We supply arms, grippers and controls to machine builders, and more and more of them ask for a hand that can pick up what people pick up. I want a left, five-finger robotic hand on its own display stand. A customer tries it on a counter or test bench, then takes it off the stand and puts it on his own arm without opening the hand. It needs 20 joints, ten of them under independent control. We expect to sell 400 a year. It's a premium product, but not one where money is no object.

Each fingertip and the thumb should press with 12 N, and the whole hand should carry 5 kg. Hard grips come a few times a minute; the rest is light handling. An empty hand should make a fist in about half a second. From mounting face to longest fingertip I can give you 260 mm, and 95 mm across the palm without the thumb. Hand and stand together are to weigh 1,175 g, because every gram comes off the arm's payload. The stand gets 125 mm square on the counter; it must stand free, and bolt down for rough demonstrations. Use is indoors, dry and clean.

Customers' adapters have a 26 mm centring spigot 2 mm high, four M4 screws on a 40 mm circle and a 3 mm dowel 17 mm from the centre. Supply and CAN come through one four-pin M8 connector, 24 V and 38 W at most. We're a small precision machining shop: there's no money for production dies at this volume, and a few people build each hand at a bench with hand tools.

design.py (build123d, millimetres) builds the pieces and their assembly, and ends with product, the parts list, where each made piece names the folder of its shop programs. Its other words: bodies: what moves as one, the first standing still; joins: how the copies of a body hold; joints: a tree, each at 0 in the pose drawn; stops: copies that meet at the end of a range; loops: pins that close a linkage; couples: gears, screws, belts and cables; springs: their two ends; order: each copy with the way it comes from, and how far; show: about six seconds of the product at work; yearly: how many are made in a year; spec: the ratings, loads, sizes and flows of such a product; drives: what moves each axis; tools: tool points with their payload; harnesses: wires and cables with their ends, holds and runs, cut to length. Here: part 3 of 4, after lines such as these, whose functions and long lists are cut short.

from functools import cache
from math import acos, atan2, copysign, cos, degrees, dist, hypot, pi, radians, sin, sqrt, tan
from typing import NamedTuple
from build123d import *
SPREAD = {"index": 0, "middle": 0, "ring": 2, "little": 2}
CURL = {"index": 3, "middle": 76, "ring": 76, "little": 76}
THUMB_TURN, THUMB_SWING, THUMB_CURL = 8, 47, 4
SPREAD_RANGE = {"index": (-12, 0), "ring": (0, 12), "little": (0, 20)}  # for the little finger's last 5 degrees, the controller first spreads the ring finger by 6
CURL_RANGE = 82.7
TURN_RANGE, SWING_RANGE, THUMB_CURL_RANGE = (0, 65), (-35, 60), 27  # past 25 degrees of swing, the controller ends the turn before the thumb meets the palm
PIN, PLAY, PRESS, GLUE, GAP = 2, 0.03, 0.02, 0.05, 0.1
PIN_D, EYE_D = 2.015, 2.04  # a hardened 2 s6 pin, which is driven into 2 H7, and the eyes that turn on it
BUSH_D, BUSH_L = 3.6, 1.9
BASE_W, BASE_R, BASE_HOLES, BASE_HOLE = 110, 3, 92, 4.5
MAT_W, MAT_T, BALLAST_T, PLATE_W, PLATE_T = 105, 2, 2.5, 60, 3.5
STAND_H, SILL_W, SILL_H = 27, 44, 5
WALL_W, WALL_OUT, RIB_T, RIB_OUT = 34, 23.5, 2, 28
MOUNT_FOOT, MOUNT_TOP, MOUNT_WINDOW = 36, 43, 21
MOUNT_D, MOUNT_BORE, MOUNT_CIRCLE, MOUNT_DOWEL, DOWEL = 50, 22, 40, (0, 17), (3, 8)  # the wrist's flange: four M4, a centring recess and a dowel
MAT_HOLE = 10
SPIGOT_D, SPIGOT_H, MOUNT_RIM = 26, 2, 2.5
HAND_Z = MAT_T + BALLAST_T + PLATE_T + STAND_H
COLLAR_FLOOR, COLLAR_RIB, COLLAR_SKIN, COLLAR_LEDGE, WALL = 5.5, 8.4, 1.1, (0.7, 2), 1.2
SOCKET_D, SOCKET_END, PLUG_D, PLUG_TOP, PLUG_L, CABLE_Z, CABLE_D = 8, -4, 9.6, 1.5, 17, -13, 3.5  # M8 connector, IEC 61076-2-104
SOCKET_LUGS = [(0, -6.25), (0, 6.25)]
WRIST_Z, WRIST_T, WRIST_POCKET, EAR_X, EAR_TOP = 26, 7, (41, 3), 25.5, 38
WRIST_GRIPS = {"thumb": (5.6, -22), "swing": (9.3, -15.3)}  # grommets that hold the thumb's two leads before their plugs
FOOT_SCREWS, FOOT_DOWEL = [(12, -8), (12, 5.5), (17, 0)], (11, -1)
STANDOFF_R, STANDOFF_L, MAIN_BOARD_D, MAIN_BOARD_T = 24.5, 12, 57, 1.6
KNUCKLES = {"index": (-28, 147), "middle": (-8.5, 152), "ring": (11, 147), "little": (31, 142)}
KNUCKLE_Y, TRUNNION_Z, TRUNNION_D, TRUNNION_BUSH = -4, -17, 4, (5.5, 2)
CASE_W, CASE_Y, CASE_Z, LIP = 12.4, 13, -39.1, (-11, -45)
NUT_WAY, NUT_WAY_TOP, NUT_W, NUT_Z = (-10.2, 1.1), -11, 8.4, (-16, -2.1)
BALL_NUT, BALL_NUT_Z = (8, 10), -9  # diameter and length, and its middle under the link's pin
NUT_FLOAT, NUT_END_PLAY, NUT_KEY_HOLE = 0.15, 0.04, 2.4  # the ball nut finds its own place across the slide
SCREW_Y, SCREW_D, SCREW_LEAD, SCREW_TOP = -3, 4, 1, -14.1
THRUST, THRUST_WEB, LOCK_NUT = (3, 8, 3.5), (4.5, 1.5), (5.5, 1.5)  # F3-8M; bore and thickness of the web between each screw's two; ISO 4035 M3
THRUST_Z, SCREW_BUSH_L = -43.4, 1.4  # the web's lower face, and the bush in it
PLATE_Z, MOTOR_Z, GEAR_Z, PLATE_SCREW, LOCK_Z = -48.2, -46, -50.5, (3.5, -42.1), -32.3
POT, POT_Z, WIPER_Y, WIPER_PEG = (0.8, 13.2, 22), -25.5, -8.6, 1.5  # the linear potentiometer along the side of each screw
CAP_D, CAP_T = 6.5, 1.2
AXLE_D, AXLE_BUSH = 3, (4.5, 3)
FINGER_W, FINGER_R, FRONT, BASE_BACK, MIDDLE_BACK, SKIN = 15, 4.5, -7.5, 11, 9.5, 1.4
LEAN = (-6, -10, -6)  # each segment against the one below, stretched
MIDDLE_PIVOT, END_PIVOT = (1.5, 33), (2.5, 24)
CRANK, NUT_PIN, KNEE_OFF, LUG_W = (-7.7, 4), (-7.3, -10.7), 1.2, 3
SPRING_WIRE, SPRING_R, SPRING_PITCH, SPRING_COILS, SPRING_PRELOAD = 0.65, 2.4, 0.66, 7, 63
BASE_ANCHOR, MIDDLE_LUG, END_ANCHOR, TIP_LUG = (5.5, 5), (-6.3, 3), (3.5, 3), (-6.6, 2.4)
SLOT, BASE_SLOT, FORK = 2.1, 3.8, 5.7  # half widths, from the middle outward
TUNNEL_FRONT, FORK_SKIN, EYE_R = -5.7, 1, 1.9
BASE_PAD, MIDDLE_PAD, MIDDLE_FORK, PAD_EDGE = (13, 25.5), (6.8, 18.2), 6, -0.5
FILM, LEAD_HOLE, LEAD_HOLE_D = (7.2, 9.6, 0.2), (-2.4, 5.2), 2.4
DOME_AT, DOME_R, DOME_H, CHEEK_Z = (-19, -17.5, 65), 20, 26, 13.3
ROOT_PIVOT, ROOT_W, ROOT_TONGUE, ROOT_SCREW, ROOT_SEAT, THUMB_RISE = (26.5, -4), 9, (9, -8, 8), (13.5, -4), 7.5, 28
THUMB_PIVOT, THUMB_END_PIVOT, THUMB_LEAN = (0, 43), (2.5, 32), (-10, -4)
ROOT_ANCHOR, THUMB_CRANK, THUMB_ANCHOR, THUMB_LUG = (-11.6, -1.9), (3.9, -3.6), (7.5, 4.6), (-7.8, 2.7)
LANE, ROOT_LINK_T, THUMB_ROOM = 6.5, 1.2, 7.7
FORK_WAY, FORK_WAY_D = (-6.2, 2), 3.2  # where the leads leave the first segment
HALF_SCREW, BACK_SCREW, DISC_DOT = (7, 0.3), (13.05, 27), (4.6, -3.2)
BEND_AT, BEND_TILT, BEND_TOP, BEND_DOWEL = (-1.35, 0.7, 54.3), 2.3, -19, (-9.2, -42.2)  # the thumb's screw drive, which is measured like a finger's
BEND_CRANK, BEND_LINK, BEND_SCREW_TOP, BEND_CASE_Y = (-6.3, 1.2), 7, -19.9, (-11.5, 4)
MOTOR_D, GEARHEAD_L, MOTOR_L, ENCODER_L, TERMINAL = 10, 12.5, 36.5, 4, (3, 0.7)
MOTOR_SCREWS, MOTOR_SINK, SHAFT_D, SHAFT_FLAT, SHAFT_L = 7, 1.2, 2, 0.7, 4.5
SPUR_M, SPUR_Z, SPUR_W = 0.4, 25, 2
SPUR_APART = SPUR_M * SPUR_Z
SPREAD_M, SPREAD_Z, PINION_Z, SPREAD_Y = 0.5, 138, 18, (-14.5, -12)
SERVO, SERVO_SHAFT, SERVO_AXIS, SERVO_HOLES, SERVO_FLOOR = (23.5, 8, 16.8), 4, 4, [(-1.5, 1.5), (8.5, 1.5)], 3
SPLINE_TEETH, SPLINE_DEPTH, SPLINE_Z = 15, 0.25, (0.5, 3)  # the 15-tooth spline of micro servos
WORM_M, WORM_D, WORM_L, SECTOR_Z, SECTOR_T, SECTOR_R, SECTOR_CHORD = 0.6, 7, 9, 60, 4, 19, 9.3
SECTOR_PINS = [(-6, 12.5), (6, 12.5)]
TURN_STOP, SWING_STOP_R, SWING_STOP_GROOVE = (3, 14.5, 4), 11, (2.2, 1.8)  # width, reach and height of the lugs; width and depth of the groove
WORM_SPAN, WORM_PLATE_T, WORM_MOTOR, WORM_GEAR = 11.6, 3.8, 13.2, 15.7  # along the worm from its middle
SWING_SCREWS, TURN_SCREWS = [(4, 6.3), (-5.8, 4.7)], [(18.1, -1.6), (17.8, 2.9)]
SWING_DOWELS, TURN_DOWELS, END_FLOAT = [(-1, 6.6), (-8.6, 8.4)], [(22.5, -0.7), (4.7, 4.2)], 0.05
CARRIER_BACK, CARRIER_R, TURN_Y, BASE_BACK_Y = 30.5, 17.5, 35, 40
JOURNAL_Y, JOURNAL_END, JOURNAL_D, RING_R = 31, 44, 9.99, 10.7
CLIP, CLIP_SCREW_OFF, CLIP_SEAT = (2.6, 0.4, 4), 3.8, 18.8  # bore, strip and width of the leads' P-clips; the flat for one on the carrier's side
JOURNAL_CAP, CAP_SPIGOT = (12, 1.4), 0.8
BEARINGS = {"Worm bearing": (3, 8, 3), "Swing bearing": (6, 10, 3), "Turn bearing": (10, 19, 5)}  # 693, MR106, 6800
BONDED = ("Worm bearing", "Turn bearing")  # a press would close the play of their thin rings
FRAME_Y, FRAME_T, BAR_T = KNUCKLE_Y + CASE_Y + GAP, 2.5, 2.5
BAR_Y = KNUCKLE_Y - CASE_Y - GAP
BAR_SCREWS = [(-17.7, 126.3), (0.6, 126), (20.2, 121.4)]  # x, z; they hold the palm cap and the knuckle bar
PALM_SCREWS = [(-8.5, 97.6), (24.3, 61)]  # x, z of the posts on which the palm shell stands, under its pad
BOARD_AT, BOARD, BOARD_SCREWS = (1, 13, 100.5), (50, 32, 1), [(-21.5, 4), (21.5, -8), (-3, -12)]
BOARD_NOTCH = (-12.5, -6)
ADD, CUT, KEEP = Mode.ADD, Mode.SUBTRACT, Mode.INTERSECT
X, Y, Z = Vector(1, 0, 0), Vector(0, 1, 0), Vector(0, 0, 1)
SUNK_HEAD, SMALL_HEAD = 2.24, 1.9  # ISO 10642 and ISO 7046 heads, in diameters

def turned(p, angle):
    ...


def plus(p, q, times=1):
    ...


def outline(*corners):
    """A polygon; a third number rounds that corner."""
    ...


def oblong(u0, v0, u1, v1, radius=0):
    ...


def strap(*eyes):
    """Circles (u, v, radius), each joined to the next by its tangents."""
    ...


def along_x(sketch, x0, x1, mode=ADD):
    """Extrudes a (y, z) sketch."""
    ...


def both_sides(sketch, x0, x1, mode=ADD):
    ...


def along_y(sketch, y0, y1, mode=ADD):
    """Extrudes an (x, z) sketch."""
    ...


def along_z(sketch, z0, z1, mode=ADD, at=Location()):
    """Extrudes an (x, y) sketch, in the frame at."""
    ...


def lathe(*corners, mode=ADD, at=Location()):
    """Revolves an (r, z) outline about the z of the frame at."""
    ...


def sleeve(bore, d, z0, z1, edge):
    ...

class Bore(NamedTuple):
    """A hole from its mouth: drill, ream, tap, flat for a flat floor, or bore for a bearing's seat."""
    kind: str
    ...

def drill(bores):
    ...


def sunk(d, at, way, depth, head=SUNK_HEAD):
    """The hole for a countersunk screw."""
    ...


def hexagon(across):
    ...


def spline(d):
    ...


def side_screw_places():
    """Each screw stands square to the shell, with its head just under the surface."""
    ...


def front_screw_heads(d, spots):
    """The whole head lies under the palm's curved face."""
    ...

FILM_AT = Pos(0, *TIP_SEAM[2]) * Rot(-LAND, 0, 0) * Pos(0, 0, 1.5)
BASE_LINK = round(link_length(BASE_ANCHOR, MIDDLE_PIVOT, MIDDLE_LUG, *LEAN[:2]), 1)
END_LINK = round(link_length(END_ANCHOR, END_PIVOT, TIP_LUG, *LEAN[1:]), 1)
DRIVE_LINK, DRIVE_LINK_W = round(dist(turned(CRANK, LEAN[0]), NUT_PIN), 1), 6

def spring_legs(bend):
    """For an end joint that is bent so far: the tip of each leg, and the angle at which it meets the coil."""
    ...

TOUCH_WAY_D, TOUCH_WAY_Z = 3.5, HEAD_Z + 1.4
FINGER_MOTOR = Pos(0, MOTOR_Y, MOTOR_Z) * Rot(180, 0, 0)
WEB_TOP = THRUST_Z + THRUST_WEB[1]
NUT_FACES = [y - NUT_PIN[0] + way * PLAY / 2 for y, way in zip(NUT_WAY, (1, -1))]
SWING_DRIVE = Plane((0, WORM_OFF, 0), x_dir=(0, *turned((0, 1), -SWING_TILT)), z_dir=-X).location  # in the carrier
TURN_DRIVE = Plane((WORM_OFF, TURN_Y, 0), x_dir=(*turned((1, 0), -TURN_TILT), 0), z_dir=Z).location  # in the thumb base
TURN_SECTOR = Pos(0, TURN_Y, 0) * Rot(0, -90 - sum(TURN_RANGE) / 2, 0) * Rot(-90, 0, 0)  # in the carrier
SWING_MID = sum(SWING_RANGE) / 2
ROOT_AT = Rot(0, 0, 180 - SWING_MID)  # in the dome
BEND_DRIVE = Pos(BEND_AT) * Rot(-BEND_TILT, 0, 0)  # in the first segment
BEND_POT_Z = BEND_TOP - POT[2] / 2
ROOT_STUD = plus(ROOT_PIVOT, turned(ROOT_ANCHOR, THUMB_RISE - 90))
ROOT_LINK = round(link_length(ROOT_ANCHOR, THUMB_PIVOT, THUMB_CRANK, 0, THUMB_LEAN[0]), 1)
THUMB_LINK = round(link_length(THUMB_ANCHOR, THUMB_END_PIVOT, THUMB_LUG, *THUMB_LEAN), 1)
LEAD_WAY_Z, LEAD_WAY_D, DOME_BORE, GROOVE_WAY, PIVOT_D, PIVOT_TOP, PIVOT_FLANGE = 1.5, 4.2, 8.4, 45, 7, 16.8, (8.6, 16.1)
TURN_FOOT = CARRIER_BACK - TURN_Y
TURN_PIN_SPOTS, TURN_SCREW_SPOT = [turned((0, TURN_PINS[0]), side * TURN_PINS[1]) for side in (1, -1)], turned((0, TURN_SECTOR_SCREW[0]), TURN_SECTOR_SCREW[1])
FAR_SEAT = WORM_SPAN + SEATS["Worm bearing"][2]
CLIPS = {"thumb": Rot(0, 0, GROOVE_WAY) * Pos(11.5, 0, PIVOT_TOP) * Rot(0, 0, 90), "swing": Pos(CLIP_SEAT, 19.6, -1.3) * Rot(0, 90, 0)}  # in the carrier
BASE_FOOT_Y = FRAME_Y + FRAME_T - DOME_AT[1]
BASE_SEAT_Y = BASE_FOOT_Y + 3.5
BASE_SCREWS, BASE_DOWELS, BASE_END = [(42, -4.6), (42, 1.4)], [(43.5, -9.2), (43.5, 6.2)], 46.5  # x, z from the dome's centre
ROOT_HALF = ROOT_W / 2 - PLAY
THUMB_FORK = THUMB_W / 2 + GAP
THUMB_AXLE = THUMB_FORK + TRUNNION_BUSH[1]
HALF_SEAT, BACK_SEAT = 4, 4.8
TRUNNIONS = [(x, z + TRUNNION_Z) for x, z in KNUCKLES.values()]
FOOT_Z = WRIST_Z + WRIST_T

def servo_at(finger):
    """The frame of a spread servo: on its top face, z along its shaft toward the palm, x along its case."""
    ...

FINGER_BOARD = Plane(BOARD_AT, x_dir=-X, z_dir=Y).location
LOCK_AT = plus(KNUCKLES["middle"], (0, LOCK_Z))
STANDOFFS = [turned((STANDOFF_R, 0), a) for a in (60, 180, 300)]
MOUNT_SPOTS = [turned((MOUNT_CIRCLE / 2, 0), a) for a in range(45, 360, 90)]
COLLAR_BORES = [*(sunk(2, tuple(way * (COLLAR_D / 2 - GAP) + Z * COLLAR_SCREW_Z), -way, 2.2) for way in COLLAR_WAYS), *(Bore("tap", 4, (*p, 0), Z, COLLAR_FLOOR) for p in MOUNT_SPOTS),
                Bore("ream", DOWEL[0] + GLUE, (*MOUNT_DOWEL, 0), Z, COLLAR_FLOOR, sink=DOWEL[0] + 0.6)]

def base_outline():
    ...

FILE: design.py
def make_stand():
    """The origin is on top of its plate."""
    foot, top, half, high = MOUNT_FOOT / 2 + 0.3, MOUNT_TOP / 2 + 0.5, WALL_W / 2, STAND_H - MOUNT_RIM - 0.3
    with BuildPart() as stand:
        along_y(outline((-SILL_W / 2, 0), (SILL_W / 2, 0), (half - RIB_T, high), (RIB_T - half, high)), -SILL_W / 2, SILL_W / 2)
        along_z(oblong(-half, -WALL_OUT, half, WALL_OUT), 0, high)
        both_sides(outline((-RIB_OUT, 0), (RIB_OUT, 0), (WALL_OUT, high - 2), (-WALL_OUT, high - 2)), half - RIB_T, half)
        along_x(outline((-foot, 0), (foot, 0), (foot, SILL_H), (top, high), (-top, high), (-foot, SILL_H)), -30, 30, CUT)
        along_z(oblong(-SILL_W / 2, -SILL_W / 2, SILL_W / 2, SILL_W / 2) - oblong(-foot, -foot, foot, foot), 0, SILL_H)
        along_z(oblong(-PLATE_W / 2, -PLATE_W / 2, PLATE_W / 2, PLATE_W / 2, BASE_R), -PLATE_T, 0)
        with Locations(*MOUNT_SPOTS):
            Hole(BASE_HOLE / 2)
    return stand.part


BALLAST_BORES = [sunk(4, (*p, 0), Z, BALLAST_T) for p in MOUNT_SPOTS]


def make_ballast_plate():
    with BuildPart() as plate:
        along_z(base_outline(), 0, BALLAST_T)
        drill(BALLAST_BORES)
    return plate.part


def mat_outline():
    """The corner holes and the heads of the hand's four screws stay open."""
    with BuildSketch() as mat:
        add(base_outline())
        RectangleRounded(MAT_W, MAT_W, BASE_R, mode=KEEP)
        with Locations(*MOUNT_SPOTS):
            Circle(MAT_HOLE / 2, mode=CUT)
    return mat.sketch


def make_foot_mat():
    with BuildPart() as mat:
        along_z(mat_outline(), 0, MAT_T)
    return mat.part


def finger_board_outline():
    (u, v), w, h = BOARD_NOTCH, BOARD[0] / 2, BOARD[1] / 2
    return outline(*((*p, 1) for p in ((u, -h), (w, -h), (w, h), (-w, h), (-w, v), (u, v))))


def make_finger_board():
    with BuildPart() as board:
        along_z(finger_board_outline(), 0, BOARD[2])
        with Locations(*BOARD_SCREWS):
            Hole(1.1)
    return board.part


def make_main_board():
    with BuildPart() as board:
        with BuildSketch():
            Circle(MAIN_BOARD_D / 2)
            with Locations(*STANDOFFS):
                Circle(1.35, mode=CUT)
            with Locations(*SOCKET_LUGS):
                Circle(1.5, mode=CUT)
        extrude(amount=MAIN_BOARD_T)
    return board.part


# ---------------------------------------------------------------- bought parts

def motor_case(rear):
    """Two-stage gearhead and coreless motor; the face is on z = 0."""
    r, bore = MOTOR_D / 2, SHAFT_D / 2 + 0.02
    with BuildPart() as motor:
        lathe((bore, 0), (r, 0), (r, 0.2 - GEARHEAD_L), (r - 0.2, -GEARHEAD_L), (r, -0.2 - GEARHEAD_L), (r, 0.3 - MOTOR_L), (r - 0.3, -MOTOR_L), *rear, (0, -5.1), (2.1, -5.1), (2.1, -2.95), (bore, -2.95))
        with GridLocations(MOTOR_SCREWS, 1, 2, 1):
            Hole(0.8, 2.6)
    return motor.part


def make_gear_motor():
    """The leads leave from a boss on its rear face."""
    d, high = TERMINAL
    return motor_case([(d / 2, -MOTOR_L), (d / 2, -MOTOR_L - high), (0, -MOTOR_L - high)])


def make_encoder_motor():
    return motor_case([(MOTOR_D / 2 - 0.3, -MOTOR_L - ENCODER_L), (0, -MOTOR_L - ENCODER_L)])


def make_ball_screw(top):
    """Ordered with its end machined: journal, M3 thread and a flatted stub for the gear."""
    r, journal, shoulder, stub = SCREW_D / 2, THRUST[0] / 2, WEB_TOP + THRUST[2], GEAR_Z + SPUR_W
    with BuildPart() as screw:
        lathe((0, GEAR_Z), (SHAFT_D / 2, GEAR_Z), (SHAFT_D / 2, stub), (journal, stub), (journal, shoulder), (r, shoulder), (r, top - 0.3), (r - 0.3, top), (0, top))
        along_z(oblong(-2, SHAFT_FLAT, 2, 2), GEAR_Z, stub, CUT)
    return screw.part


def make_ball_nut():
    """A plain sleeve with a hole for the pin that keeps it from turning."""
    d, length = BALL_NUT
    with BuildPart() as nut:
        sleeve(SCREW_D + 0.02, d, -length / 2, length / 2, 0.2)
        drill([Bore("flat", NUT_KEY_HOLE, (0, -d / 2, 0), Y, 1.1)])
    return nut.part


def make_thrust_washer(turning):
    """The housing washer, or the shaft washer with the balls' cage; they hang from z = 0."""
    bore, d, height = THRUST
    with BuildPart() as washer:
        sleeve(*((bore + 0.01, d - 0.2, -height, -1) if turning else (bore + 0.2, d, -1, 0)), 0.1)
    return washer.part


def make_lock_nut():
    with BuildPart() as nut:
        along_z(hexagon(LOCK_NUT[0]) - strap((0, 0, THRUST[0] / 2)), 0, LOCK_NUT[1])
    return nut.part


def make_pot_track():
    with BuildPart() as track:
        along_x(Pos(sum(NUT_WAY) / 2, 0) * oblong(-POT[1] / 2, -POT[2] / 2, POT[1] / 2, POT[2] / 2), -CASE_W / 2, POT[0] - CASE_W / 2)
    return track.part


def make_pot_wiper():
    with BuildPart() as wiper:
        along_x(oblong(WIPER_Y - 1.2, -2, WIPER_Y + 6, 2), POT[0] - CASE_W / 2 + 0.02, -NUT_W / 2)
        along_x(strap((WIPER_Y, 0, (WIPER_PEG - GLUE) / 2)), -NUT_W / 2, 1.6 - NUT_W / 2)
    return wiper.part


def make_wrist_socket():
    """Soldered under the main board; its shoulder lies over the collar's floor, which takes a pull on the cable."""
    r, top = SOCKET_D / 2, WRIST_Z - STANDOFF_L - MAIN_BOARD_T
    with BuildPart() as socket:
        lathe((0, top), (r + 1.5, top), (r + 1.5, COLLAR_FLOOR + GAP), (r, COLLAR_FLOOR + GAP), (r, SOCKET_END + 0.4), (r - 0.4, SOCKET_END), (r - 1.1, SOCKET_END), (r - 1.1, PLUG_TOP + 1), (0, PLUG_TOP + 1))
        along_z(strap(*((*p, 2) for p in SOCKET_LUGS)), top - 2, top)
        for p in SOCKET_LUGS:
            along_z(strap((*p, 1.4)), top, top + MAIN_BOARD_T)
    return socket.part


def make_supply_plug():
    """Coupling nut, contact carrier and moulded elbow."""
    r, R, end = SOCKET_D / 2, PLUG_D / 2, CABLE_Z - PLUG_D / 2
    with BuildPart() as plug:
        lathe((0, PLUG_TOP), (r - 1.2, PLUG_TOP), (r - 1.2, SOCKET_END), (r, SOCKET_END), (r, PLUG_TOP), (R, PLUG_TOP), (R, SOCKET_END - 2), (R - 0.5, SOCKET_END - 2.5), (R, SOCKET_END - 3), (R, end, 2), (0, end))
        lathe((0, 0), (3.8, 0), (3.8, 9), (CABLE_D / 2 + 0.8, PLUG_L), (0, PLUG_L), at=Pos(0, 0, CABLE_Z) * Rot(0, -90, 0))
    return plug.part


def make_motor_shaft():
    with BuildPart() as shaft:
        lathe((0, -5), (2, -5), (2, -3), (SHAFT_D / 2, -3), (SHAFT_D / 2, SHAFT_L), (0, SHAFT_L))
        along_z(oblong(-2, SHAFT_FLAT, 2, 2), 1, SHAFT_L, CUT)
    return shaft.part


def make_servo():
    length, width, height = SERVO
    with BuildPart() as servo:
        along_z(oblong(-SERVO_AXIS, -width / 2, length - SERVO_AXIS, width / 2, 0.8), -height, 0)
        lathe((0, 0), (2.15, 0), (2.15, -1.45), (3.1, -1.45), (3.1, -3.05), (0, -3.05), mode=CUT)
        drill([Bore("flat", 2, (*p, -height), Z, 3.6) for p in SERVO_HOLES])
    return servo.part


def make_servo_shaft():
    with BuildPart() as shaft:
        lathe((0, -3), (3, -3), (3, -1.5), (SERVO_SHAFT / 2 + 0.1, -1.5), (SERVO_SHAFT / 2 + 0.1, SPLINE_Z[0]), (1, SPLINE_Z[0]), (1, -1.8), (0, -1.8))
        along_z(spline(SERVO_SHAFT) - strap((0, 0, 1)), SPLINE_Z[0], SPLINE_Z[1] - GAP)
    return shaft.part


def make_bearing_ring(size, outer):
    bore, outside, width = size
    between = bore + 0.32 * (outside - bore)
    with BuildPart() as ring:
        sleeve(*((between + 0.06, outside) if outer else (bore, between)), 0, width, 0.1)
    return ring.part


def make_axle_bush():
    """As fitted: a wrapped bush is larger until it is pressed into its H7 bore."""
    with BuildPart() as bush:
        sleeve(AXLE_D, AXLE_BUSH[0], 0, AXLE_BUSH[1], 0.2)
    return bush.part


def make_dowel(length, d=PIN):
    with BuildPart() as pin:
        sleeve(0, d + PIN_D - PIN, 0, length, 0.2)
    return pin.part


def make_washer():
    with BuildPart() as washer:
        along_z(strap((0, 0, 2.5)) - strap((0, 0, 1.1)), 0, 0.3)
    return washer.part


def shank(d, length):
    return [(0, -length), (0.38 * d, -length), (d / 2, 0.12 * d - length)]


def make_cap_screw(d, length):
    head, key = {2: (3.8, 1.5), 2.5: (4.5, 2), 3: (5.5, 2.5)}[d]
    with BuildPart() as screw:
        lathe(*shank(d, length), (d / 2, 0), (head / 2, 0), (head / 2, 0.9 * d), (0.46 * head, d), (0, d))
        along_z(hexagon(key), 0.45 * d, d, CUT)
    return screw.part


def make_sunk_screw(d, length):
    with BuildPart() as screw:
        lathe(*shank(d, length), (d / 2, (1 - SUNK_HEAD) * d / 2), (SUNK_HEAD * d / 2, 0), (0, 0))
        along_z(hexagon({2: 1.3, 2.5: 1.5, 3: 2, 4: 2.5}[d]), -0.44 * d, 0, CUT)
    return screw.part


def make_shell_screw():
    with BuildPart() as screw:
        lathe(*shank(2, 4), (1, 1 - SMALL_HEAD), (SMALL_HEAD, 0), (0, 0))
        along_z(oblong(-0.95, -0.2, 0.95, 0.2) + oblong(-0.2, -0.95, 0.2, 0.95), -0.7, 0, CUT)
    return screw.part


def make_small_screw(length):
    with BuildPart() as screw:
        lathe(*shank(1.6, length), (0.8, 0), (1.25, 0), (1.25, 0.6), (0.95, 0.9), (0, 0.9))
        along_z(oblong(-2, -0.2, 2, 0.2), 0.45, 1, CUT)
    return screw.part


def make_standoff():
    with BuildPart() as standoff:
        along_z(hexagon(5), 0, STANDOFF_L)
        lathe(*shank(2.5, 6), (1.25, 0), (0, 0))
        along_z(strap((0, 0, 1.25)), STANDOFF_L - 6, STANDOFF_L, CUT)
    return standoff.part


def make_grommet(bore, d, length):
    with BuildPart() as grommet:
        sleeve(bore, d, -length / 2, length / 2, min(length / 10, (d - bore) / 4))
    return grommet.part


CLIP_EYE = (0, 0, CLIP[0] / 2 + CLIP[1])


def make_cable_clip():
    """Stands on z = 0; the lead runs along y."""
    bore, strip, width = CLIP
    with BuildPart() as clip:
        along_y(strap((0, CLIP_EYE[2], bore / 2 + strip)), -width / 2, width / 2)
        along_z(oblong(0, -width / 2, CLIP_SCREW_OFF, width / 2) + strap((CLIP_SCREW_OFF, 0, width / 2)) - strap((CLIP_SCREW_OFF, 0, 1.1)), 0, 2 * strip)
        along_y(strap((0, CLIP_EYE[2], bore / 2)), -width / 2, width / 2, CUT)
    return clip.part


# ---------------------------------------------------------------- places, joints and order of assembly

# Every screw and nut is set with threadlocker. "glue" is retaining compound on shafts, sliding journals, bearing seats and the thumb's tongue, epoxy under potentiometers,
# and silicone adhesive on a primer under pads, caps, grommets and leads.
# Ball screws, nut ways, thrust bearings, worms, gears and pins get a synthetic grease with PTFE.
HAND = Pos(0, 0, HAND_Z)
places, bodies = {}, {"palm": []}
joins, joints, stops, loops, couples, springs, drives, tools, frames, holds = [], [], [], [], [], [], [], [], {}, {}


def exact(vector):
    return [round(v, 5) for v in vector]


def point(at, *p):
    return exact((at * Pos(*p)).position)


def heading(at, way):
    return exact((at * Pos(way)).position - at.position)


class Bench:
    """Puts copies together one after the other, and keeps the steps."""

    def __init__(self, name, body):
        self.name, self.body, self.steps = name, body, []

    def copy(self, piece, at, body=None):
        places.setdefault(piece, []).append(at)
        name = f"{piece}-{len(places[piece])}"
        bodies.setdefault(body or self.body, []).append(name)
        return name

    def step(self, names, at, way, travel):
        if isinstance(way, list):
            self.steps.append({"put": names, "path": [heading(at, Vector(move)) for move in way]})
        else:
            self.steps.append({"put": names, "from": heading(at, way), "travel": travel} if self.steps else {"put": names})
        return names

    def put(self, piece, at, way=Z, travel=30, body=None, press=(), glue=()):
        """One copy, which comes from way in its own frame."""
        name = self.copy(piece, at, body)
        joins.extend([name, other, kind] for kind, others in (("press", press), ("glue", glue)) for other in others)
        return self.step([name], at, way, travel)[0]

    def pin(self, length, middle, way=Z, **more):
        return self.put(f"Pin {PIN}x{length}", middle * Pos(0, 0, -length / 2), way, **more)

    def unit(self, pieces, at, turning, body, way=-Z, travel=35):
        """The fixed and the turning part of a bought unit."""
        return self.step([self.copy(pieces[0], at), self.copy(pieces[1], turning, body)], at, way, travel)

    def bearing(self, kind, at, seat, body, way=Z, travel=12):
        outer, inner = self.unit((f"{kind} outer ring", f"{kind} inner ring"), at, at, body, way, travel)
        joins.append([outer, seat, "glue" if kind in BONDED else "press"])
        return inner

    def grip(self, piece, at, seat, body=None):
        """A grommet, as the hold of a harness."""
        return {"by": self.put(piece, at, travel=10, body=body, glue=[seat]), "at": point(at), "along": heading(at, Z)}

    def take(self, other, at, way, travel=40):
        self.steps.append({"group": other.name, "steps": other.steps})
        self.step([f"@{other.name}"], at, way, travel)


def sideways(at, p=(0, 0), x=0, side=1):
    """A frame on the pivot p of a segment, with z pointing out at that side."""
    return at * Pos(side * x, *p) * Rot(0, 90 * side, 0)


def hinge(name, on, moves, at, way, span=None, now=0):
    joints.append({"name": name, "type": "hinge", "on": on, "moves": moves, "at": point(at), "axis": heading(at, way)})
    if span:
        joints[-1]["range"] = [round(end - now, 2) for end in span]


def end_stops(*between):
    """Two copies that meet half a degree past each end of the last hinge's range."""
    stops.extend({"joint": joints[-1]["name"], "at": end + over, "between": list(between)} for end, over in zip(joints[-1]["range"], (-0.5, 0.5)))


def close_loop(first, second, at, p):
    loops.append({"between": [first, second], "at": point(at, 0, *p), "axis": heading(at, X)})


def follow(anchor, pivot, lug, length):
    """The angle of the next segment, whose lug a crossed link of this length ties to anchor."""
    y, z = plus(anchor, pivot, -1)
    apart, r = hypot(y, z), hypot(*lug)
    angle = degrees(atan2(z, y) + copysign(acos((apart ** 2 + r ** 2 - length ** 2) / (2 * apart * r)), lug[0]) - atan2(lug[1], lug[0]))
    return (angle + 180) % 360 - 180


def link_place(at, start, end):
    return at * Pos(0, *start) * Rot(degrees(atan2(start[0] - end[0], end[1] - start[1])), 0, 0)


def finger_angles(curl):
    base = LEAN[0] + curl
    middle = follow(turned(BASE_ANCHOR, -base), MIDDLE_PIVOT, MIDDLE_LUG, BASE_LINK)
    return base, middle, follow(turned(END_ANCHOR, -middle), END_PIVOT, TIP_LUG, END_LINK), turned(CRANK, base)


def thumb_angles(curl):
    middle = follow(turned(ROOT_ANCHOR, -curl), THUMB_PIVOT, THUMB_CRANK, ROOT_LINK)
    crank = turned(plus(plus(THUMB_PIVOT, turned(BEND_CRANK, middle)), BEND_AT[1:], -1), BEND_TILT)
    return middle, follow(turned(THUMB_ANCHOR, -middle), THUMB_END_PIVOT, THUMB_LUG, THUMB_LINK), crank


def cap_axle(bench, at, half, body):
    for side in (1, -1):
        bench.put("Axle cap", sideways(at, x=half, side=side), body=body, travel=8)
        bench.put("Screw M1.6x3", sideways(at, x=half + CAP_T / 2, side=side), body=body, travel=8)


def fit_motor(bench, kind, at, turning, body, floor):
    motor = bench.unit((f"{kind} motor", f"{kind} motor shaft"), at, turning, body, travel=45)
    for side in (1, -1):
        bench.put("Screw M1.6x3", at * Pos(side * MOTOR_SCREWS / 2, 0, floor), travel=10)
    return motor


def screw_drive(digit, body, case, pieces, length, cranks):
    """Motor, gears, ball screw, nut and link that bend a digit; cranks are the places of the link's far pin as drawn, stretched and curled."""
    part = lambda name: f"{digit} {name}"
    holder, screw_piece, nut_piece, link_piece, motor_kind = pieces
    now, high, low = (z - sqrt(length ** 2 - (y - NUT_PIN[0]) ** 2) for y, z in cranks)
    nut_at, screw_at, motor_at = case * Pos(0, NUT_PIN[0], now), case * Pos(0, SCREW_Y, 0) * Rot(0, 0, 90), case * FINGER_MOTOR
    link_at, thrust_at, rotor_at = link_place(case, (NUT_PIN[0], now), cranks[0]), screw_at * Pos(0, 0, THRUST_Z), motor_at * Rot(0, 0, -90)

    slide = Bench(part("slide"), part("nut"))
    nut = slide.put("Drive nut", nut_at)
    ball_nut, screw = slide.unit((nut_piece, screw_piece), case * Pos(0, SCREW_Y, now + BALL_NUT_Z), screw_at, part("screw"), Y, 15)
    slide.pin(4, nut_at * Pos(0, NUT_FACES[0] + GAP + 2, BALL_NUT_Z) * Rot(90, 0, 0), press=[nut])
    slide.put(link_piece, link_at, body=part("drive link"))
    slide.pin(6, sideways(nut_at), press=[nut])

    bench = Bench(part("drive"), body)
    plate = bench.put(holder, case)
    bench.put("Screw bush", thrust_at * Pos(0, 0, (THRUST_WEB[1] - SCREW_BUSH_L) / 2), -Z, 12, press=[plate])
    washers, upper_at = ("Thrust bearing housing washer", "Thrust bearing shaft washer"), screw_at * Pos(0, 0, WEB_TOP) * Rot(180, 0, 0)
    bench.unit(washers, upper_at, upper_at, part("screw"), travel=30)  # takes the thrust that opens
    motor, shaft = fit_motor(bench, motor_kind, motor_at, rotor_at, part("rotor"), MOTOR_Z - PLATE_Z - MOTOR_SINK)
    bench.take(slide, case, Z)
    bench.unit(washers, thrust_at, thrust_at, part("screw"), travel=15)  # takes the grip
    bench.put("Lock nut", thrust_at * Pos(0, 0, -THRUST[2] - LOCK_NUT[1]), -Z, 10, part("screw"))  # run up by hand until the end play is gone
    driven = bench.put("Spur gear", screw_at * Pos(0, 0, GEAR_Z), -Z, 10, part("screw"), glue=[screw])
    driver = bench.put("Spur gear", rotor_at * Pos(0, 0, MOTOR_Z - GEAR_Z - SPUR_W), travel=10, body=part("rotor"), glue=[shaft])

    joints.append({"name": part("stroke"), "type": "slide", "on": body, "moves": part("nut"), "at": point(nut_at), "axis": heading(case, Z), "range": [round(low - now, 2), round(high - now, 2)]})
    hinge(part("drive link pin"), part("nut"), part("drive link"), link_at, X)
    hinge(part("screw"), body, part("screw"), thrust_at, Z)
    hinge(part("motor"), body, part("rotor"), motor_at, -Z)
    couples.append({"follows": part("screw"), "drive": part("stroke"), "ratio": -360 / SCREW_LEAD, "between": [screw, ball_nut], "unit": True})
    couples.append({"follows": part("motor"), "drive": part("screw"), "ratio": -1, "between": [driver, driven]})
    frames[digit] = dict(case=case, motor=(motor, motor_at), shaft=shaft, plate=plate, nut=nut, wiper=case * Pos(0, 0, now + BALL_NUT_Z))
    return bench


def fit_pot(bench, digit, z, seat):
    drive = frames[digit]
    at = drive["case"] * Pos(0, 0, z)
    track, wiper = bench.unit(("Potentiometer", "Potentiometer wiper"), at, drive["wiper"], f"{digit} nut", -X, 10)
    joins.extend([[track, seat, "glue"], [wiper, drive["nut"], "glue"]])
    drive["pot"] = (track, at)


def fit_tip(bench, digit, pieces, below, at, bend, lug, pin_length):
    """Return spring, bush, tip, touch film and cap of a digit."""
    body = f"{digit} tip"
    coil, (lower, upper) = at * Rot(-bend, 0, 0), spring_legs(bend)
    half = SPRING_PITCH * (upper[1] - lower[1]) / 720
    springs.append({"copy": bench.put(pieces[2], coil, body=f"{digit} middle"), "from": [f"{digit} middle", point(coil, -half, *lower[0])], "to": [body, point(coil, half, *upper[0])]})
    bench.put("Tip bush", sideways(coil, x=-SLOT - BUSH_L), body=f"{digit} middle", travel=15, press=[below])
    end = Bench(body, body)
    tip = end.put(pieces[0], at)
    grip = end.grip("Tip grommet", at * Pos(0, *LEAD_HOLE) * Pos(0, 0, 0.4) * Rot(180, 0, 0), tip)
    bench.take(end, at, Z)
    for p in ((0, 0), lug):
        bench.pin(pin_length, sideways(at, p), body=body, press=[tip])
    film = bench.put("Touch film", at * FILM_AT, -Y, body=body, glue=[tip])
    bench.put(pieces[1], at, (Z - Y).normalized(), body=body, glue=[tip])
    close_loop(f"{digit} end link", body, at, lug)
    tools.append({"on": tip, "at": point(at, 0, -4, 18), "payload_kg": 1})  # a fifth of the hand's 5 kg
    return dict(film=film, tip_grip=grip)


def build_finger(finger):
    x, z = KNUCKLES[finger]
    poses = [finger_angles(curl) for curl in (CURL[finger], 0, CURL_RANGE)]
    a, b, c, _ = poses[0]
    trunnion = HAND * Pos(x, KNUCKLE_Y, z + TRUNNION_Z)
    case = trunnion * Rot(0, SPREAD[finger], 0) * Pos(0, 0, -TRUNNION_Z)
    base = case * Rot(a, 0, 0)
    middle = base * Pos(0, *MIDDLE_PIVOT) * Rot(b, 0, 0)
    tip = middle * Pos(0, *END_PIVOT) * Rot(c, 0, 0)
    base_link = link_place(base, turned(BASE_ANCHOR, -a), plus(MIDDLE_PIVOT, turned(MIDDLE_LUG, b)))
    end_link = link_place(middle, turned(END_ANCHOR, -b), plus(END_PIVOT, turned(TIP_LUG, c)))
    part = lambda name: f"{finger} {name}"
    knuckle = part("knuckle") if finger in SPREAD_RANGE else "palm"

    if finger in SPREAD_RANGE:
        hinge(part("spread"), "palm", knuckle, trunnion, Y, SPREAD_RANGE[finger], SPREAD[finger])
    hinge(part("bend"), knuckle, part("base"), base, X, (0, CURL_RANGE), CURL[finger])
    hinge(part("middle joint"), part("base"), part("middle"), middle, X, (poses[1][1], poses[2][1]), b)
    hinge(part("end joint"), part("middle"), part("tip"), tip, X, (poses[1][2], poses[2][2]), c)
    gears = screw_drive(finger, knuckle, case, ("Gear plate", "Ball screw", "Ball nut", "Drive link", "Finger"), DRIVE_LINK, [pose[3] for pose in poses])

    bench = Bench(part("finger"), knuckle)
    housing = bench.put("Knuckle housing", case)
    for side in (1, -1):
        bench.put("Axle bush", sideways(case, x=FORK - AXLE_BUSH[1], side=side), travel=10, press=[housing])
    bench.put("Knuckle grommet", case * Pos(0, CASE_Y + 1.2, TOUCH_WAY_Z) * Rot(-90, 0, 0), travel=10, glue=[housing])
    bench.take(gears, case, -Z, 55)
    for side in (1, -1):
        bench.put("Sunk screw M2x5", case * Pos(side * PLATE_SCREW[0], -CASE_Y, PLATE_SCREW[1]) * Rot(90, 0, 0), travel=10)
    fit_pot(bench, finger, POT_Z, housing)
    bench.put("Base link", base_link, body=part("base link"))
    bench.pin(11, sideways(case, BASE_ANCHOR), press=[housing])
    bench.body = part("base")
    lower = bench.step([bench.copy("Base segment", base)], base_link, Z, 50)[0]
    if poses[0][3][1] < 0:  # a curled finger's crank is tipped in behind the knuckle's front wall
        bench.steps[-1]["turn"] = {"at": point(base, 0, TUNNEL_FRONT, BASE_PAD[1]), "axis": heading(base, X), "angle": 9}
    bench.pin(6, sideways(base, CRANK), press=[lower])
    bench.put("Axle", sideways(base))
    cap_axle(bench, base, FINGER_W / 2, bench.body)
    bench.put("Base pad", base, -Y, 7, glue=[lower])
    for side in (1, -1):
        bench.put("Joint bush", sideways(base, MIDDLE_PIVOT, BASE_SLOT, side), travel=10, press=[lower])
    bench.put("End link", end_link, body=part("end link"))
    bench.pin(11, sideways(end_link), press=[lower])
    bench.body = part("middle")
    upper = bench.put("Middle segment", middle, (Z - Y / 12).normalized(), 45)
    bench.put("Joint pin", sideways(middle, x=FINGER_W / 2), press=[upper])
    bench.pin(7, sideways(middle, MIDDLE_LUG), press=[upper])
    bench.put("Middle pad", middle, -Y, 7, glue=[upper])
    sensor = fit_tip(bench, finger, ("Tip segment", "Tip cap", "Index spring" if finger == "index" else "Finger spring"), upper, tip, c, TIP_LUG, 14)

    hinge(part("base link pin"), knuckle, part("base link"), base_link, X)
    hinge(part("end link pin"), part("base"), part("end link"), end_link, X)
    close_loop(part("drive link"), part("base"), base, CRANK)
    close_loop(part("base link"), part("middle"), middle, MIDDLE_LUG)
    # 23 and 62 mN m at the gearhead pull the link with 108 and 290 N (gears 95 %, ball screw 90 %, nut's way and pins 87 %), at up to 26 mm/s unloaded.
    # The stretched finger's crank has 7.2 mm of lever, and its tip needs 257 N for 12 N. Friction helps to hold: the rated current keeps that grip.
    drives.append({"joint": part("bend"), "by": [frames[finger]["motor"][0], frames[finger]["shaft"]], "rated": 0.78, "peak": 2.1, "speed": 207})
    frames[finger] |= dict(housing=housing, base=base, middle=middle, tip=tip, **sensor)
    return bench


def fit_servo(bench, finger):
    at, mid, ratio = HAND * servo_at(finger), sum(SPREAD_RANGE[finger]) / 2, SPREAD_Z / PINION_Z
    turning = Pos(at.position) * Rot(0, mid - ratio * (SPREAD[finger] - mid), 0) * Plane((0, 0, 0), x_dir=Z, z_dir=-Y).location
    body = f"{finger} pinion"
    servo, shaft = bench.unit(("Spread servo", "Spread servo shaft"), at, turning, body, Z)
    for p in SERVO_HOLES:
        bench.put("Cap screw M2x6", at * Pos(*p, -SERVO[2] - SERVO_FLOOR) * Rot(180, 0, 0), travel=20)
    pinion = bench.put("Spread pinion", turning * Pos(0, 0, SPLINE_Z[0]), travel=10, body=body)
    bench.put("Washer M2", turning * Pos(0, 0, SPLINE_Z[1]), travel=8, body=body)
    bench.put("Cap screw M2x4", turning * Pos(0, 0, SPLINE_Z[1] + 0.3), travel=8, body=body)
    hinge(f"{finger} servo", "palm", body, at, -Z)
    couples.append({"follows": f"{finger} servo", "drive": f"{finger} spread", "ratio": -ratio, "between": [pinion, frames[finger]["plate"]]})
    drives.append({"joint": f"{finger} spread", "by": [servo, shaft], "rated": 0.9, "peak": 2.8, "speed": 52})  # 0.125 and 0.38 N m and 400 degrees a second at the servo
    frames[finger]["servo"] = (servo, at)

def meshed(worm_at, wheel_at, teeth):
    """A worm's frame turned into mesh with a wheel that has a tooth on its +y, and the worm's turns for each turn of the wheel."""
    wheel = worm_at.inverse() * wheel_at
    out, tooth = -wheel.position.normalized(), wheel.y_axis.direction
    turn = degrees(atan2(-out.Y, -out.X) - teeth * atan2(tooth.Z, tooth.dot(out)))
    return worm_at * Rot(0, 0, turn), -copysign(teeth, wheel.z_axis.direction.cross(out).Z)


# Through the spur gears and the greased 60:1 worm at 35 %. Swing: 27 and 71 mN m at the gearhead. Turn: 60 mN m, and 77 at its bridge's lower limit.
# The worms hold a load without current.
WORM_RATINGS = {"swing": {"rated": 0.56, "peak": 1.5, "speed": 137}, "turn": {"rated": 1.26, "peak": 1.6, "speed": 61}}


def fit_far_bearing(bench, name, at, seat):
    return bench.bearing("Worm bearing", at * Pos(0, 0, -FAR_SEAT), seat, f"{name} worm", Z, 35)


def fit_worm_drive(bench, name, at, seat, far, screws, dowels, sector_at):
    """Worm, near bearing, motor plate, motor and spur gears of one axis of the thumb's base; the worm's couple is left to its caller."""
    worm_at, ratio = meshed(at, sector_at, SECTOR_Z)
    turn = degrees(atan2(*reversed(tuple((at.inverse() * worm_at).x_axis.direction)[:2])))
    motor_at = at * Pos(SPUR_APART, 0, WORM_MOTOR)
    drive, spindle = Bench(f"{name} drive", bench.body), Bench(f"{name} spindle", bench.body)
    plate = drive.put(f"{name.capitalize()} plate", at)
    motor, shaft = fit_motor(drive, "Thumb" if name == "swing" else "Turn", motor_at, motor_at * Rot(0, 0, -turn), f"{name} rotor", WORM_SPAN + WORM_PLATE_T - WORM_MOTOR - MOTOR_SINK)
    worm = spindle.put("Worm shaft", worm_at, body=f"{name} worm")
    joins.append([worm, spindle.bearing("Worm bearing", at * Pos(0, 0, WORM_SPAN), plate, f"{name} worm"), "press"])
    joins.append([worm, far, "glue"])
    bench.take(spindle, at, [(0, 0, 14), (0, 0, 22)])
    if name == "turn":  # is screwed in along its sector
        bench.steps[-1] |= {"lead": round(pi * WORM_M, 4), "at": point(at)}
    bench.take(drive, at, Z, 55)
    for p in dowels:
        bench.pin(6, at * Pos(*p, WORM_SPAN + WORM_PLATE_T - 3), travel=15, press=[seat, plate])
    for p in screws:
        bench.put("Cap screw M2x8", at * Pos(*p, WORM_SPAN + WORM_PLATE_T), travel=15)
    driven = bench.put("Spur gear", worm_at * Pos(0, 0, WORM_GEAR), travel=10, body=f"{name} worm", glue=[worm])
    driver = bench.put("Spur gear", at * Pos(SPUR_APART, 0, WORM_GEAR) * Rot(0, 0, -turn), travel=10, body=f"{name} rotor", glue=[shaft])
    hinge(f"{name} worm", bench.body, f"{name} worm", at, Z)
    hinge(f"{name} motor", bench.body, f"{name} rotor", motor_at, Z)
    couples.append({"follows": f"{name} motor", "drive": f"{name} worm", "ratio": -1, "between": [driver, driven]})
    drives.append({"joint": f"thumb {name}", "by": [motor, shaft], **WORM_RATINGS[name]})
    frames[name] = dict(motor=(motor, motor_at))
    return {"follows": f"{name} worm", "drive": f"thumb {name}", "ratio": ratio, "between": [worm]}


CENTRE = HAND * Pos(DOME_AT)
CARRIER = CENTRE * Rot(0, THUMB_TURN, 0)
DOME = CARRIER * Rot(0, 0, SWING_MID - THUMB_SWING)


def build_thumb_base():
    ball = Bench("dome", "dome")
    dome = ball.put("Thumb dome", DOME)
    swing_sector = ball.put("Worm sector", DOME, Y)
    for p in SECTOR_PINS:
        ball.pin(14, DOME * Pos(*p, 0), press=[dome, swing_sector])
    poles = [Rot(0, 0, 0), Rot(180, 0, 0)]
    rings = [ball.bearing("Swing bearing", DOME * pole * Pos(0, 0, DOME_H / 2 - BEARINGS["Swing bearing"][2]), dome, "carrier") for pole in poles]

    yoke = Bench("carrier", "carrier")
    carrier = yoke.put("Thumb carrier", CARRIER)
    sector_at = CARRIER * TURN_SECTOR
    turn_sector = yoke.put("Turn sector", sector_at)
    for p in TURN_PIN_SPOTS:
        yoke.pin(7, sector_at * Pos(*p, TURN_FOOT + 1.4), press=[carrier, turn_sector])
    yoke.put("Sunk screw M2x10", sector_at * Pos(*TURN_SCREW_SPOT, SECTOR_T / 2))
    far = fit_far_bearing(yoke, "swing", CARRIER * SWING_DRIVE, carrier)
    swing = fit_worm_drive(yoke, "swing", CARRIER * SWING_DRIVE, carrier, far, SWING_SCREWS, SWING_DOWELS, DOME)
    yoke.take(ball, CARRIER, -Y)
    pivots = [yoke.put("Dome pivot", CARRIER * pole, travel=15, press=[carrier], glue=[ring]) for pole, ring in zip(poles, rings)]
    yoke.put("Pivot grommet", CARRIER * Pos(0, 0, PIVOT_TOP - 3.4), travel=10, glue=pivots[:1])
    for name, at in CLIPS.items():
        holds[name] = {"carrier": {"by": yoke.put("Cable clip", CARRIER * at, travel=10), "at": point(CARRIER * at, *CLIP_EYE), "along": heading(CARRIER * at, Y)}}
        yoke.put("Cap screw M2x4", CARRIER * at * Pos(CLIP_SCREW_OFF, 0, 2 * CLIP[1]), travel=10)
    stop = yoke.pin(6, CARRIER * Pos(0, SWING_STOP_R, SWING_STOP_GROOVE[1] - DOME_H / 2 - 3.3), -Z, press=[carrier])

    bench = Bench("thumb base", "palm")
    base = bench.put("Thumb base", CENTRE)
    journal = CENTRE * Rot(-90, 0, 0)
    width = BEARINGS["Turn bearing"][2]
    front = bench.bearing("Turn bearing", journal * Pos(0, 0, JOURNAL_Y), base, "carrier", -Z)
    far = fit_far_bearing(bench, "turn", CENTRE * TURN_DRIVE, base)
    bench.take(yoke, CENTRE, -Y)
    bench.put("Bearing spacer", journal * Pos(0, 0, JOURNAL_Y + width), body="carrier")
    rear = bench.bearing("Turn bearing", journal * Pos(0, 0, JOURNAL_END - width), base, "carrier")
    joins.extend([carrier, ring, "glue"] for ring in (front, rear))
    bench.put("Journal cap", journal * Pos(0, 0, JOURNAL_END), body="carrier")
    bench.put("Sunk screw M3x8", journal * Pos(0, 0, JOURNAL_END + JOURNAL_CAP[1]), body="carrier")
    turn = fit_worm_drive(bench, "turn", CENTRE * TURN_DRIVE, base, far, TURN_SCREWS, TURN_DOWELS, sector_at)
    for couple, sector in ((swing, swing_sector), (turn, turn_sector)):
        couples.insert(0, {**couple, "between": [*couple["between"], sector]})
    hinge("thumb turn", "palm", "carrier", CENTRE * Pos(0, TURN_Y, 0), Y, TURN_RANGE, THUMB_TURN)
    end_stops(turn_sector, base)
    hinge("thumb swing", "carrier", "dome", CARRIER, Z, (-SWING_RANGE[1], -SWING_RANGE[0]), -THUMB_SWING)
    end_stops(dome, stop)
    return bench


ROOT = DOME * ROOT_AT


def build_thumb():
    poses = [thumb_angles(curl) for curl in (THUMB_CURL, 0, THUMB_CURL_RANGE)]
    b, c, _ = poses[0]
    first = ROOT * Pos(0, *ROOT_PIVOT) * Rot(THUMB_RISE - 90 + THUMB_CURL, 0, 0)
    middle = first * Pos(0, *THUMB_PIVOT) * Rot(b, 0, 0)
    tip = middle * Pos(0, *THUMB_END_PIVOT) * Rot(c, 0, 0)
    root_link = link_place(first, turned(ROOT_ANCHOR, -THUMB_CURL), plus(THUMB_PIVOT, turned(THUMB_CRANK, b))) * Pos(LANE + GAP, 0, 0)
    end_link = link_place(middle, turned(THUMB_ANCHOR, -b), plus(THUMB_END_PIVOT, turned(THUMB_LUG, c)))
    case = first * BEND_DRIVE
    hinge("thumb bend", "dome", "thumb base", first, X, (0, THUMB_CURL_RANGE), THUMB_CURL)
    hinge("thumb middle joint", "thumb base", "thumb middle", middle, X, (poses[1][0], poses[2][0]), b)
    hinge("thumb end joint", "thumb middle", "thumb tip", tip, X, (poses[1][1], poses[2][1]), c)
    drive = screw_drive("thumb", "thumb base", case, ("Bend case", "Thumb ball screw", "Thumb ball nut", "Bend link", "Bend"), BEND_LINK, [pose[2] for pose in poses])
    fit_pot(drive, "thumb", BEND_POT_Z, frames["thumb"]["plate"])

    chain = Bench("thumb chain", "thumb middle")
    segment = chain.put("Thumb middle", middle)
    chain.step([chain.copy("Thumb link", end_link, "thumb end link")], middle, [(0, 0, -3), (0, 2.6, -4), (0, 4, -40)], 0)
    chain.put("Thumb axle", sideways(middle), glue=[segment])
    chain.put("Thumb middle pad", middle, -Y, glue=[segment])
    chain.take(drive, case, -Z)
    chain.pin(6, sideways(middle, BEND_CRANK, BEND_AT[0]), press=[segment])
    sensor = fit_tip(chain, "thumb", ("Thumb tip", "Thumb cap", "Thumb spring"), segment, tip, c, THUMB_LUG, 16)

    bench = Bench("thumb", "thumb base")
    inner = bench.put("Thumb inner half", first)
    bench.put("Trunnion bush", sideways(first, THUMB_PIVOT, THUMB_FORK, -1), -Z, press=[inner])
    holds["thumb"]["fork"] = bench.grip("Fork grommet", sideways(first, FORK_WAY, -5.4), inner)  # keeps the leads off the drive's gear
    bench.take(chain, first, X)
    root = bench.put("Thumb root", ROOT, X, body="dome")
    bench.put("Axle bush", sideways(first, x=ROOT_HALF - AXLE_BUSH[1], side=-1), -Z, body="dome", press=[root])
    bench.put("Axle bush", sideways(first, x=ROOT_HALF - AXLE_BUSH[1]), body="dome", press=[root])
    grip = bench.grip("Thumb grommet", ROOT * Pos(0, ROOT_TONGUE[0] + 1.5, LEAD_WAY_Z) * Rot(90, 0, 0), root, "dome")
    bench.put("Root link", root_link, X, body="thumb root link")
    bench.put("Root stud", sideways(ROOT, ROOT_STUD, LANE), body="dome", press=[root])
    bench.put("Link stud", sideways(middle, THUMB_CRANK, LANE), body="thumb middle", press=[segment])
    outer = bench.put("Thumb outer half", first, X)
    bench.put("Trunnion bush", sideways(first, THUMB_PIVOT, THUMB_FORK), press=[outer])
    bench.put("Cap screw M2x8", sideways(first, HALF_SCREW, HALF_SEAT, -1))
    bench.put("Screw M1.6x8", sideways(first, BACK_SCREW, BACK_SEAT))
    bench.pin(16, sideways(case, BEND_DOWEL, -BEND_AT[0] - 0.35), press=[inner, outer])
    bench.pin(22, sideways(end_link), press=[inner, outer])
    bench.put("Thumb pad", first, -Y, 14, glue=[inner, outer])
    bench.put("Axle", sideways(first))
    cap_axle(bench, first, FINGER_W / 2, "thumb base")
    cap_axle(bench, middle, THUMB_AXLE + GAP, "thumb middle")

    hinge("thumb root link pin", "dome", "thumb root link", root_link, X)
    hinge("thumb end link pin", "thumb base", "thumb end link", end_link, X)
    close_loop("thumb root link", "thumb middle", middle * Pos(LANE + GAP, 0, 0), THUMB_CRANK)
    close_loop("thumb drive link", "thumb middle", middle * Pos(BEND_AT[0], 0, 0), BEND_CRANK)
    # A finger's drive, on 6.3 mm of lever at the middle joint, which turns 2.3 times as fast as the base joint; the stretched thumb's tip needs 220 N for 12 N.
    drives.append({"joint": "thumb bend", "by": [frames["thumb"]["motor"][0], frames["thumb"]["shaft"]], "rated": 1.55, "peak": 4.2, "speed": 102})
    frames["thumb"] |= dict(base=first, middle=middle, tip=tip, grip=grip, **sensor)
    return bench


MAIN_BOARD = HAND * Pos(0, 0, WRIST_Z - STANDOFF_L - MAIN_BOARD_T)


def build_hand():
    fingers = [build_finger(finger) for finger in KNUCKLES]
    under, backward, forward = Rot(180, 0, 0), Rot(-90, 0, 0), Rot(90, 0, 0)
    bench = Bench("hand", "palm")
    frame = bench.put("Palm frame", HAND)
    bar = Bench("knuckle bar", "palm")
    plate = bar.put("Knuckle bar", HAND)
    for x, z in TRUNNIONS:
        bench.put("Trunnion bush", HAND * Pos(x, FRAME_Y, z) * backward, travel=10, press=[frame])
        bar.put("Trunnion bush", HAND * Pos(x, BAR_Y, z) * forward, travel=10, press=[plate])
    for finger in SPREAD_RANGE:
        fit_servo(bench, finger)
    for finger in fingers:
        bench.take(finger, HAND, [(0, -3, 0), (0, -60, 0)])
    bench.take(bar, HAND, [(0, -3, 0), (90, 0, 0)])
    bench.put("Sunk screw M2x5", HAND * Pos(LOCK_AT[0], BAR_Y - BAR_T, LOCK_AT[1]) * forward, travel=8)
    cap = bench.put("Palm cap", HAND, [(0, -5, 0), (0, 0, -48), (0, -50, 0)])
    for head in front_screw_heads(2.5, BAR_SCREWS):
        bench.put("Sunk screw M2.5x12", HAND * Pos(head) * forward, travel=13)
    bench.take(build_thumb_base(), HAND, [(0, 0.5, 0), (-80, 0, 0)])
    for x, z in BASE_DOWELS:
        bench.pin(7, CENTRE * Pos(x, BASE_FOOT_Y, z) * backward, press=[frame, "Thumb base-1"])
    for x, z in BASE_SCREWS:
        bench.put("Cap screw M2.5x8", CENTRE * Pos(x, BASE_SEAT_Y, z) * backward)
    bench.put("Finger board", HAND * FINGER_BOARD)
    for p in BOARD_SCREWS:
        bench.put("Cap screw M2x4", HAND * FINGER_BOARD * Pos(*p, BOARD[2]), travel=10)
    shell = bench.put("Palm shell", HAND, [(0, -9, 0), (0, 0, -6), (0, -60, 0)])
    bench.take(build_thumb(), ROOT, Y, 20)
    joins.append(["Thumb root-1", "Thumb dome-1", "glue"])
    bench.put("Cap screw M3x10", sideways(ROOT, ROOT_SCREW, ROOT_SEAT), travel=35, body="dome")  # draws the tongue against its socket's wall
    bench.steps[-1]["aside"] = {shell: [0, -3, 0]}  # the shell is pushed home after this screw
    for head in front_screw_heads(2, PALM_SCREWS):
        bench.put("Sunk screw M2x14", HAND * Pos(head) * forward, travel=15)

    bench.pin(7, HAND * Pos(*FOOT_DOWEL, FOOT_Z + 0.5), -Z, press=[frame])
    wrist = Bench("wrist", "palm")
    seat = wrist.put("Wrist plate", HAND)
    for name, p in WRIST_GRIPS.items():
        holds[name]["wrist"] = wrist.grip("Thumb grommet", HAND * Pos(*p, FOOT_Z - 1.5), seat)
    bench.take(wrist, HAND, -Z, 30)
    for p in FOOT_SCREWS:
        bench.put("Cap screw M3x10", HAND * Pos(*p, WRIST_Z + WRIST_POCKET[1]) * under)
    for p in STANDOFFS:
        bench.put("Standoff", HAND * Pos(*p, WRIST_Z) * under)
    board = Bench("main board", "palm")
    joins.append([board.put("Main board", MAIN_BOARD), board.put("Wrist socket", HAND, -Z), "solder"])
    bench.take(board, HAND, -Z)
    for p in STANDOFFS:
        bench.put("Cap screw M2.5x6", MAIN_BOARD * Pos(*p) * under)
    bench.put("Back shell", HAND, Y, 60)
    for at in side_screw_places():
        bench.put("Shell screw", HAND * at, travel=10)
    bench.put("Palm pad", HAND, [(0, -6, 0), (90, 0, 0)], glue=[shell, cap])
    bench.put("Collar", HAND, -Z, 45)
    for bore in COLLAR_BORES[:6]:
        bench.put("Sunk screw M2x6", HAND * Plane(bore.at, z_dir=-bore.way).location, travel=12)

    foot = Bench("mount", "palm")
    mount = foot.put("Mount", HAND)
    foot.put("Flange dowel", HAND * Pos(*MOUNT_DOWEL, -DOWEL[1] / 2), press=[mount])
    bench.take(foot, HAND, -Z)
    bench.put("Supply plug", HAND, -Z)
    bench.put("Stand", Pos(0, 0, HAND_Z - STAND_H), -Z, 35)
    ballast = bench.put("Ballast plate", Pos(0, 0, MAT_T), -Z)
    for p in MOUNT_SPOTS:
        bench.put("Sunk screw M4x40", Pos(*p, MAT_T) * under)
    bench.put("Foot mat", Location(), -Z, glue=[ballast])
    return bench.steps


order = build_hand()


# ---------------------------------------------------------------- wiring

# 24 V comes with the CAN pair through the M8 socket in the wrist to the main board: 2 A fuse, series diodes, and a flat-clamp suppressor that holds VIN under 33 V.
# VIN feeds seven DRV8231A bridges: three on the main board for the thumb's motors, and four, through the link harness, on the finger board for the fingers' motors.
# Each bridge switches at 100 kHz into a 100 uH choke, and its sense output closes a current loop: at most 0.56 A mean, the turn motor 0.27 A; the trip levels lie above the ripple.
# All seven at their rated 0.21 A and full speed draw 1.47 A. Five digits in their hardest grip need 15 V each,
# which would be 1.8 A from the supply; to stay under 1.59 A, the controller gives the thumb its peak first, and the four fingers theirs (1.42 A) after it.
# 6 V, 3 A (LMR51430, which bears 36 V) feeds the three spread servos, each behind a resettable fuse of 0.5 A.
# 3.3 V (0.25 A from an MCP1703 on the main board, 2 A from an AP63203 on the finger board) feeds each board's STM32G431, the potentiometers, encoders and touch films' dividers.
# Each drive has one harness with its motor, position and touch wires. The five bend drives and the servos read their places from potentiometers at power-up.
# The thumb's two worms can't move without power: when the 24 V drops, the controller brakes them and, on VIN's capacitors, writes their encoders' counts to an FRAM.
# Without a valid count it homes them at 0.08 A, with the thumb stretched: first the turn against its stop at zero, which is free at any swing, then the swing against its outer stop.
# The hand has no brakes and no stop button; a switch behind the supply's battery buffer cuts the 24 V. A stop over CAN, or a silent bus, halts every axis and keeps the grip at no more than the rated current.
# The switch is opened once the load is set down, since the buffer would bridge a cut by the host; the ball screws then let a grip be opened by hand, and they also give way to a knock.
FINGER_SOCKETS = {"index": (18, 12.8), "middle": (6, 12.8), "ring": (-6, 12.8), "little": (-18, 12.8)}
LINK_SOCKET = (-18.8, -2.8)
MAIN_SOCKET_R, MAIN_SOCKETS = 22, {"link": 83, "thumb": 203, "swing": 235, "turn": 116, "index": 261, "ring": 283, "little": 320}  # degrees round the rim; they face outward, where a finger reaches them
SUPPLY_NETS, LINK_NETS = ["+24V", "CAN_H", "GND", "CAN_L"], ["VIN", "VIN", "GND", "GND", "LINK_UP", "LINK_DOWN"]
MAIN_LINK_NETS = [None, *LINK_NETS, None]  # two empty ways key the link's plug on the main board, where the drives' plugs have 3, 6 or 7


def drive_nets(drive):
    """A drive's socket: motor, sensor supply, and a worm's encoder channels or a digit's potentiometer and touch film."""
    name = drive.upper()
    return [f"{name}_M1", f"{name}_M2", "+3V3", "GND"] + ([f"{name}_A", f"{name}_B"] if drive in WORM_RATINGS else [f"{name}_PLACE", f"{name}_TOUCH", "GND"])


def servo_nets(finger):
    return ["GND", f"{finger.upper()}_6V", f"{finger.upper()}_SERVO"]


LEAD_COLOURS = ["red", "blue", "orange", "grey", "yellow", "black", "black"]
LEAD_AMPS = [0.21, 0.21, 0.02, 0.02, 0.001, 0.001, 0.001]


def lead(copy, at, p, out, row):
    return {"on": copy, "by": "lead", "at": point(at, *p), "out": heading(at, out), "row": heading(at, row), "pitch": 0.4}


def tabs(*place):
    return lead(*place) | {"by": "solder", "pitch": 1}


def glued(copy, at, p, along):
    return {"by": "glue", "on": copy, "at": point(at, *p), "along": heading(at, Vector(along).normalized())}


def through(at, *points):
    return [point(at, *p) for p in points]


def main_socket(name):
    return {"board": "Main board-1", "ref": f"J{list(MAIN_SOCKETS).index(name) + 2}", "after": "@main board", "fitted_in_place": True, "keyed": "by a numbered sleeve"}


def drive_wires(drive):
    pins = [f"motor.{k}" for k in range(1, 7)] if drive in WORM_RATINGS else ["motor.1", "motor.2", "pot.1", "pot.3", "pot.2", "film.1", "film.2"]  # pot.2 is the wiper
    return [[net, f"board.{k + 1}", pins[k], f"AWG32 flex {LEAD_COLOURS[k]}", LEAD_AMPS[k]] for k, net in enumerate(drive_nets(drive))]


def digit_ends(digit):
    return {"motor": lead(*digit["motor"], (0, -TERMINAL[0] / 2, -MOTOR_L - TERMINAL[1] + 0.2), -Y, X),
            "pot": tabs(*digit["pot"], (-CASE_W / 2, 0, POT[2] / 2 - 1.5), (Y - X / 2).normalized(), Z),
            "film": tabs(digit["film"], digit["tip"] * FILM_AT, (0, 0, 0), -Z, X)}


def encoder_lead(name):
    return lead(*frames[name]["motor"], (-3, 0, -MOTOR_L - ENCODER_L), -Z, Y)


FINGER_LEADS = {"index": (31, 34, 106), "middle": (33, 33, 110), "ring": (28, 26, 105), "little": (29, 26, 105)}  # lengths to motor, potentiometer and tip


def finger_harness(finger):
    """The touch lead runs inside the finger, close to each joint's axis."""
    digit, (x, z), (to_motor, to_pot, to_tip) = frames[finger], KNUCKLES[finger], FINGER_LEADS[finger]
    knuckle = digit["case"] * Rot((LEAN[0] + CURL[finger]) / 2, 0, 0)
    return {"name": finger.capitalize(), "after": digit["film"], "wires": drive_wires(finger),
            "holds": {"tip": digit["tip_grip"], "side": glued(digit["housing"], digit["case"], (-7, 8, -16), Y)},
            "ends": {"board": {"board": "Finger board-1", "ref": f"J{list(KNUCKLES).index(finger) + 1}", "after": "Finger board-1", "fitted_in_place": True, "keyed": "by a numbered sleeve"}, **digit_ends(digit)},
            "runs": [["motor", to_motor, *through(digit["case"], (-0.7, 13.5, -8.8), (-0.7, 17, -12.5)), "board"],
                     ["pot", 7, "side", to_pot, *through(HAND, (x - 4.5, 12.8, z - 15)), "board"], ["film", 5, "tip"],
                     ["tip", to_tip, *through(digit["middle"], (1.45, -0.8, 23), (1.45, -1, 12), (1.45, -2.4, 3)), *through(digit["base"], (1.6, -0.5, 26), (1.6, 1, 14), (1.4, 1.5, 5)),
                      *through(knuckle, (1, 2.6, 0.5)), *through(digit["case"], (0.7, 6.5, -6), (0.7, 11, -8.5), (0.7, 17, -12.5)), "board"]]}
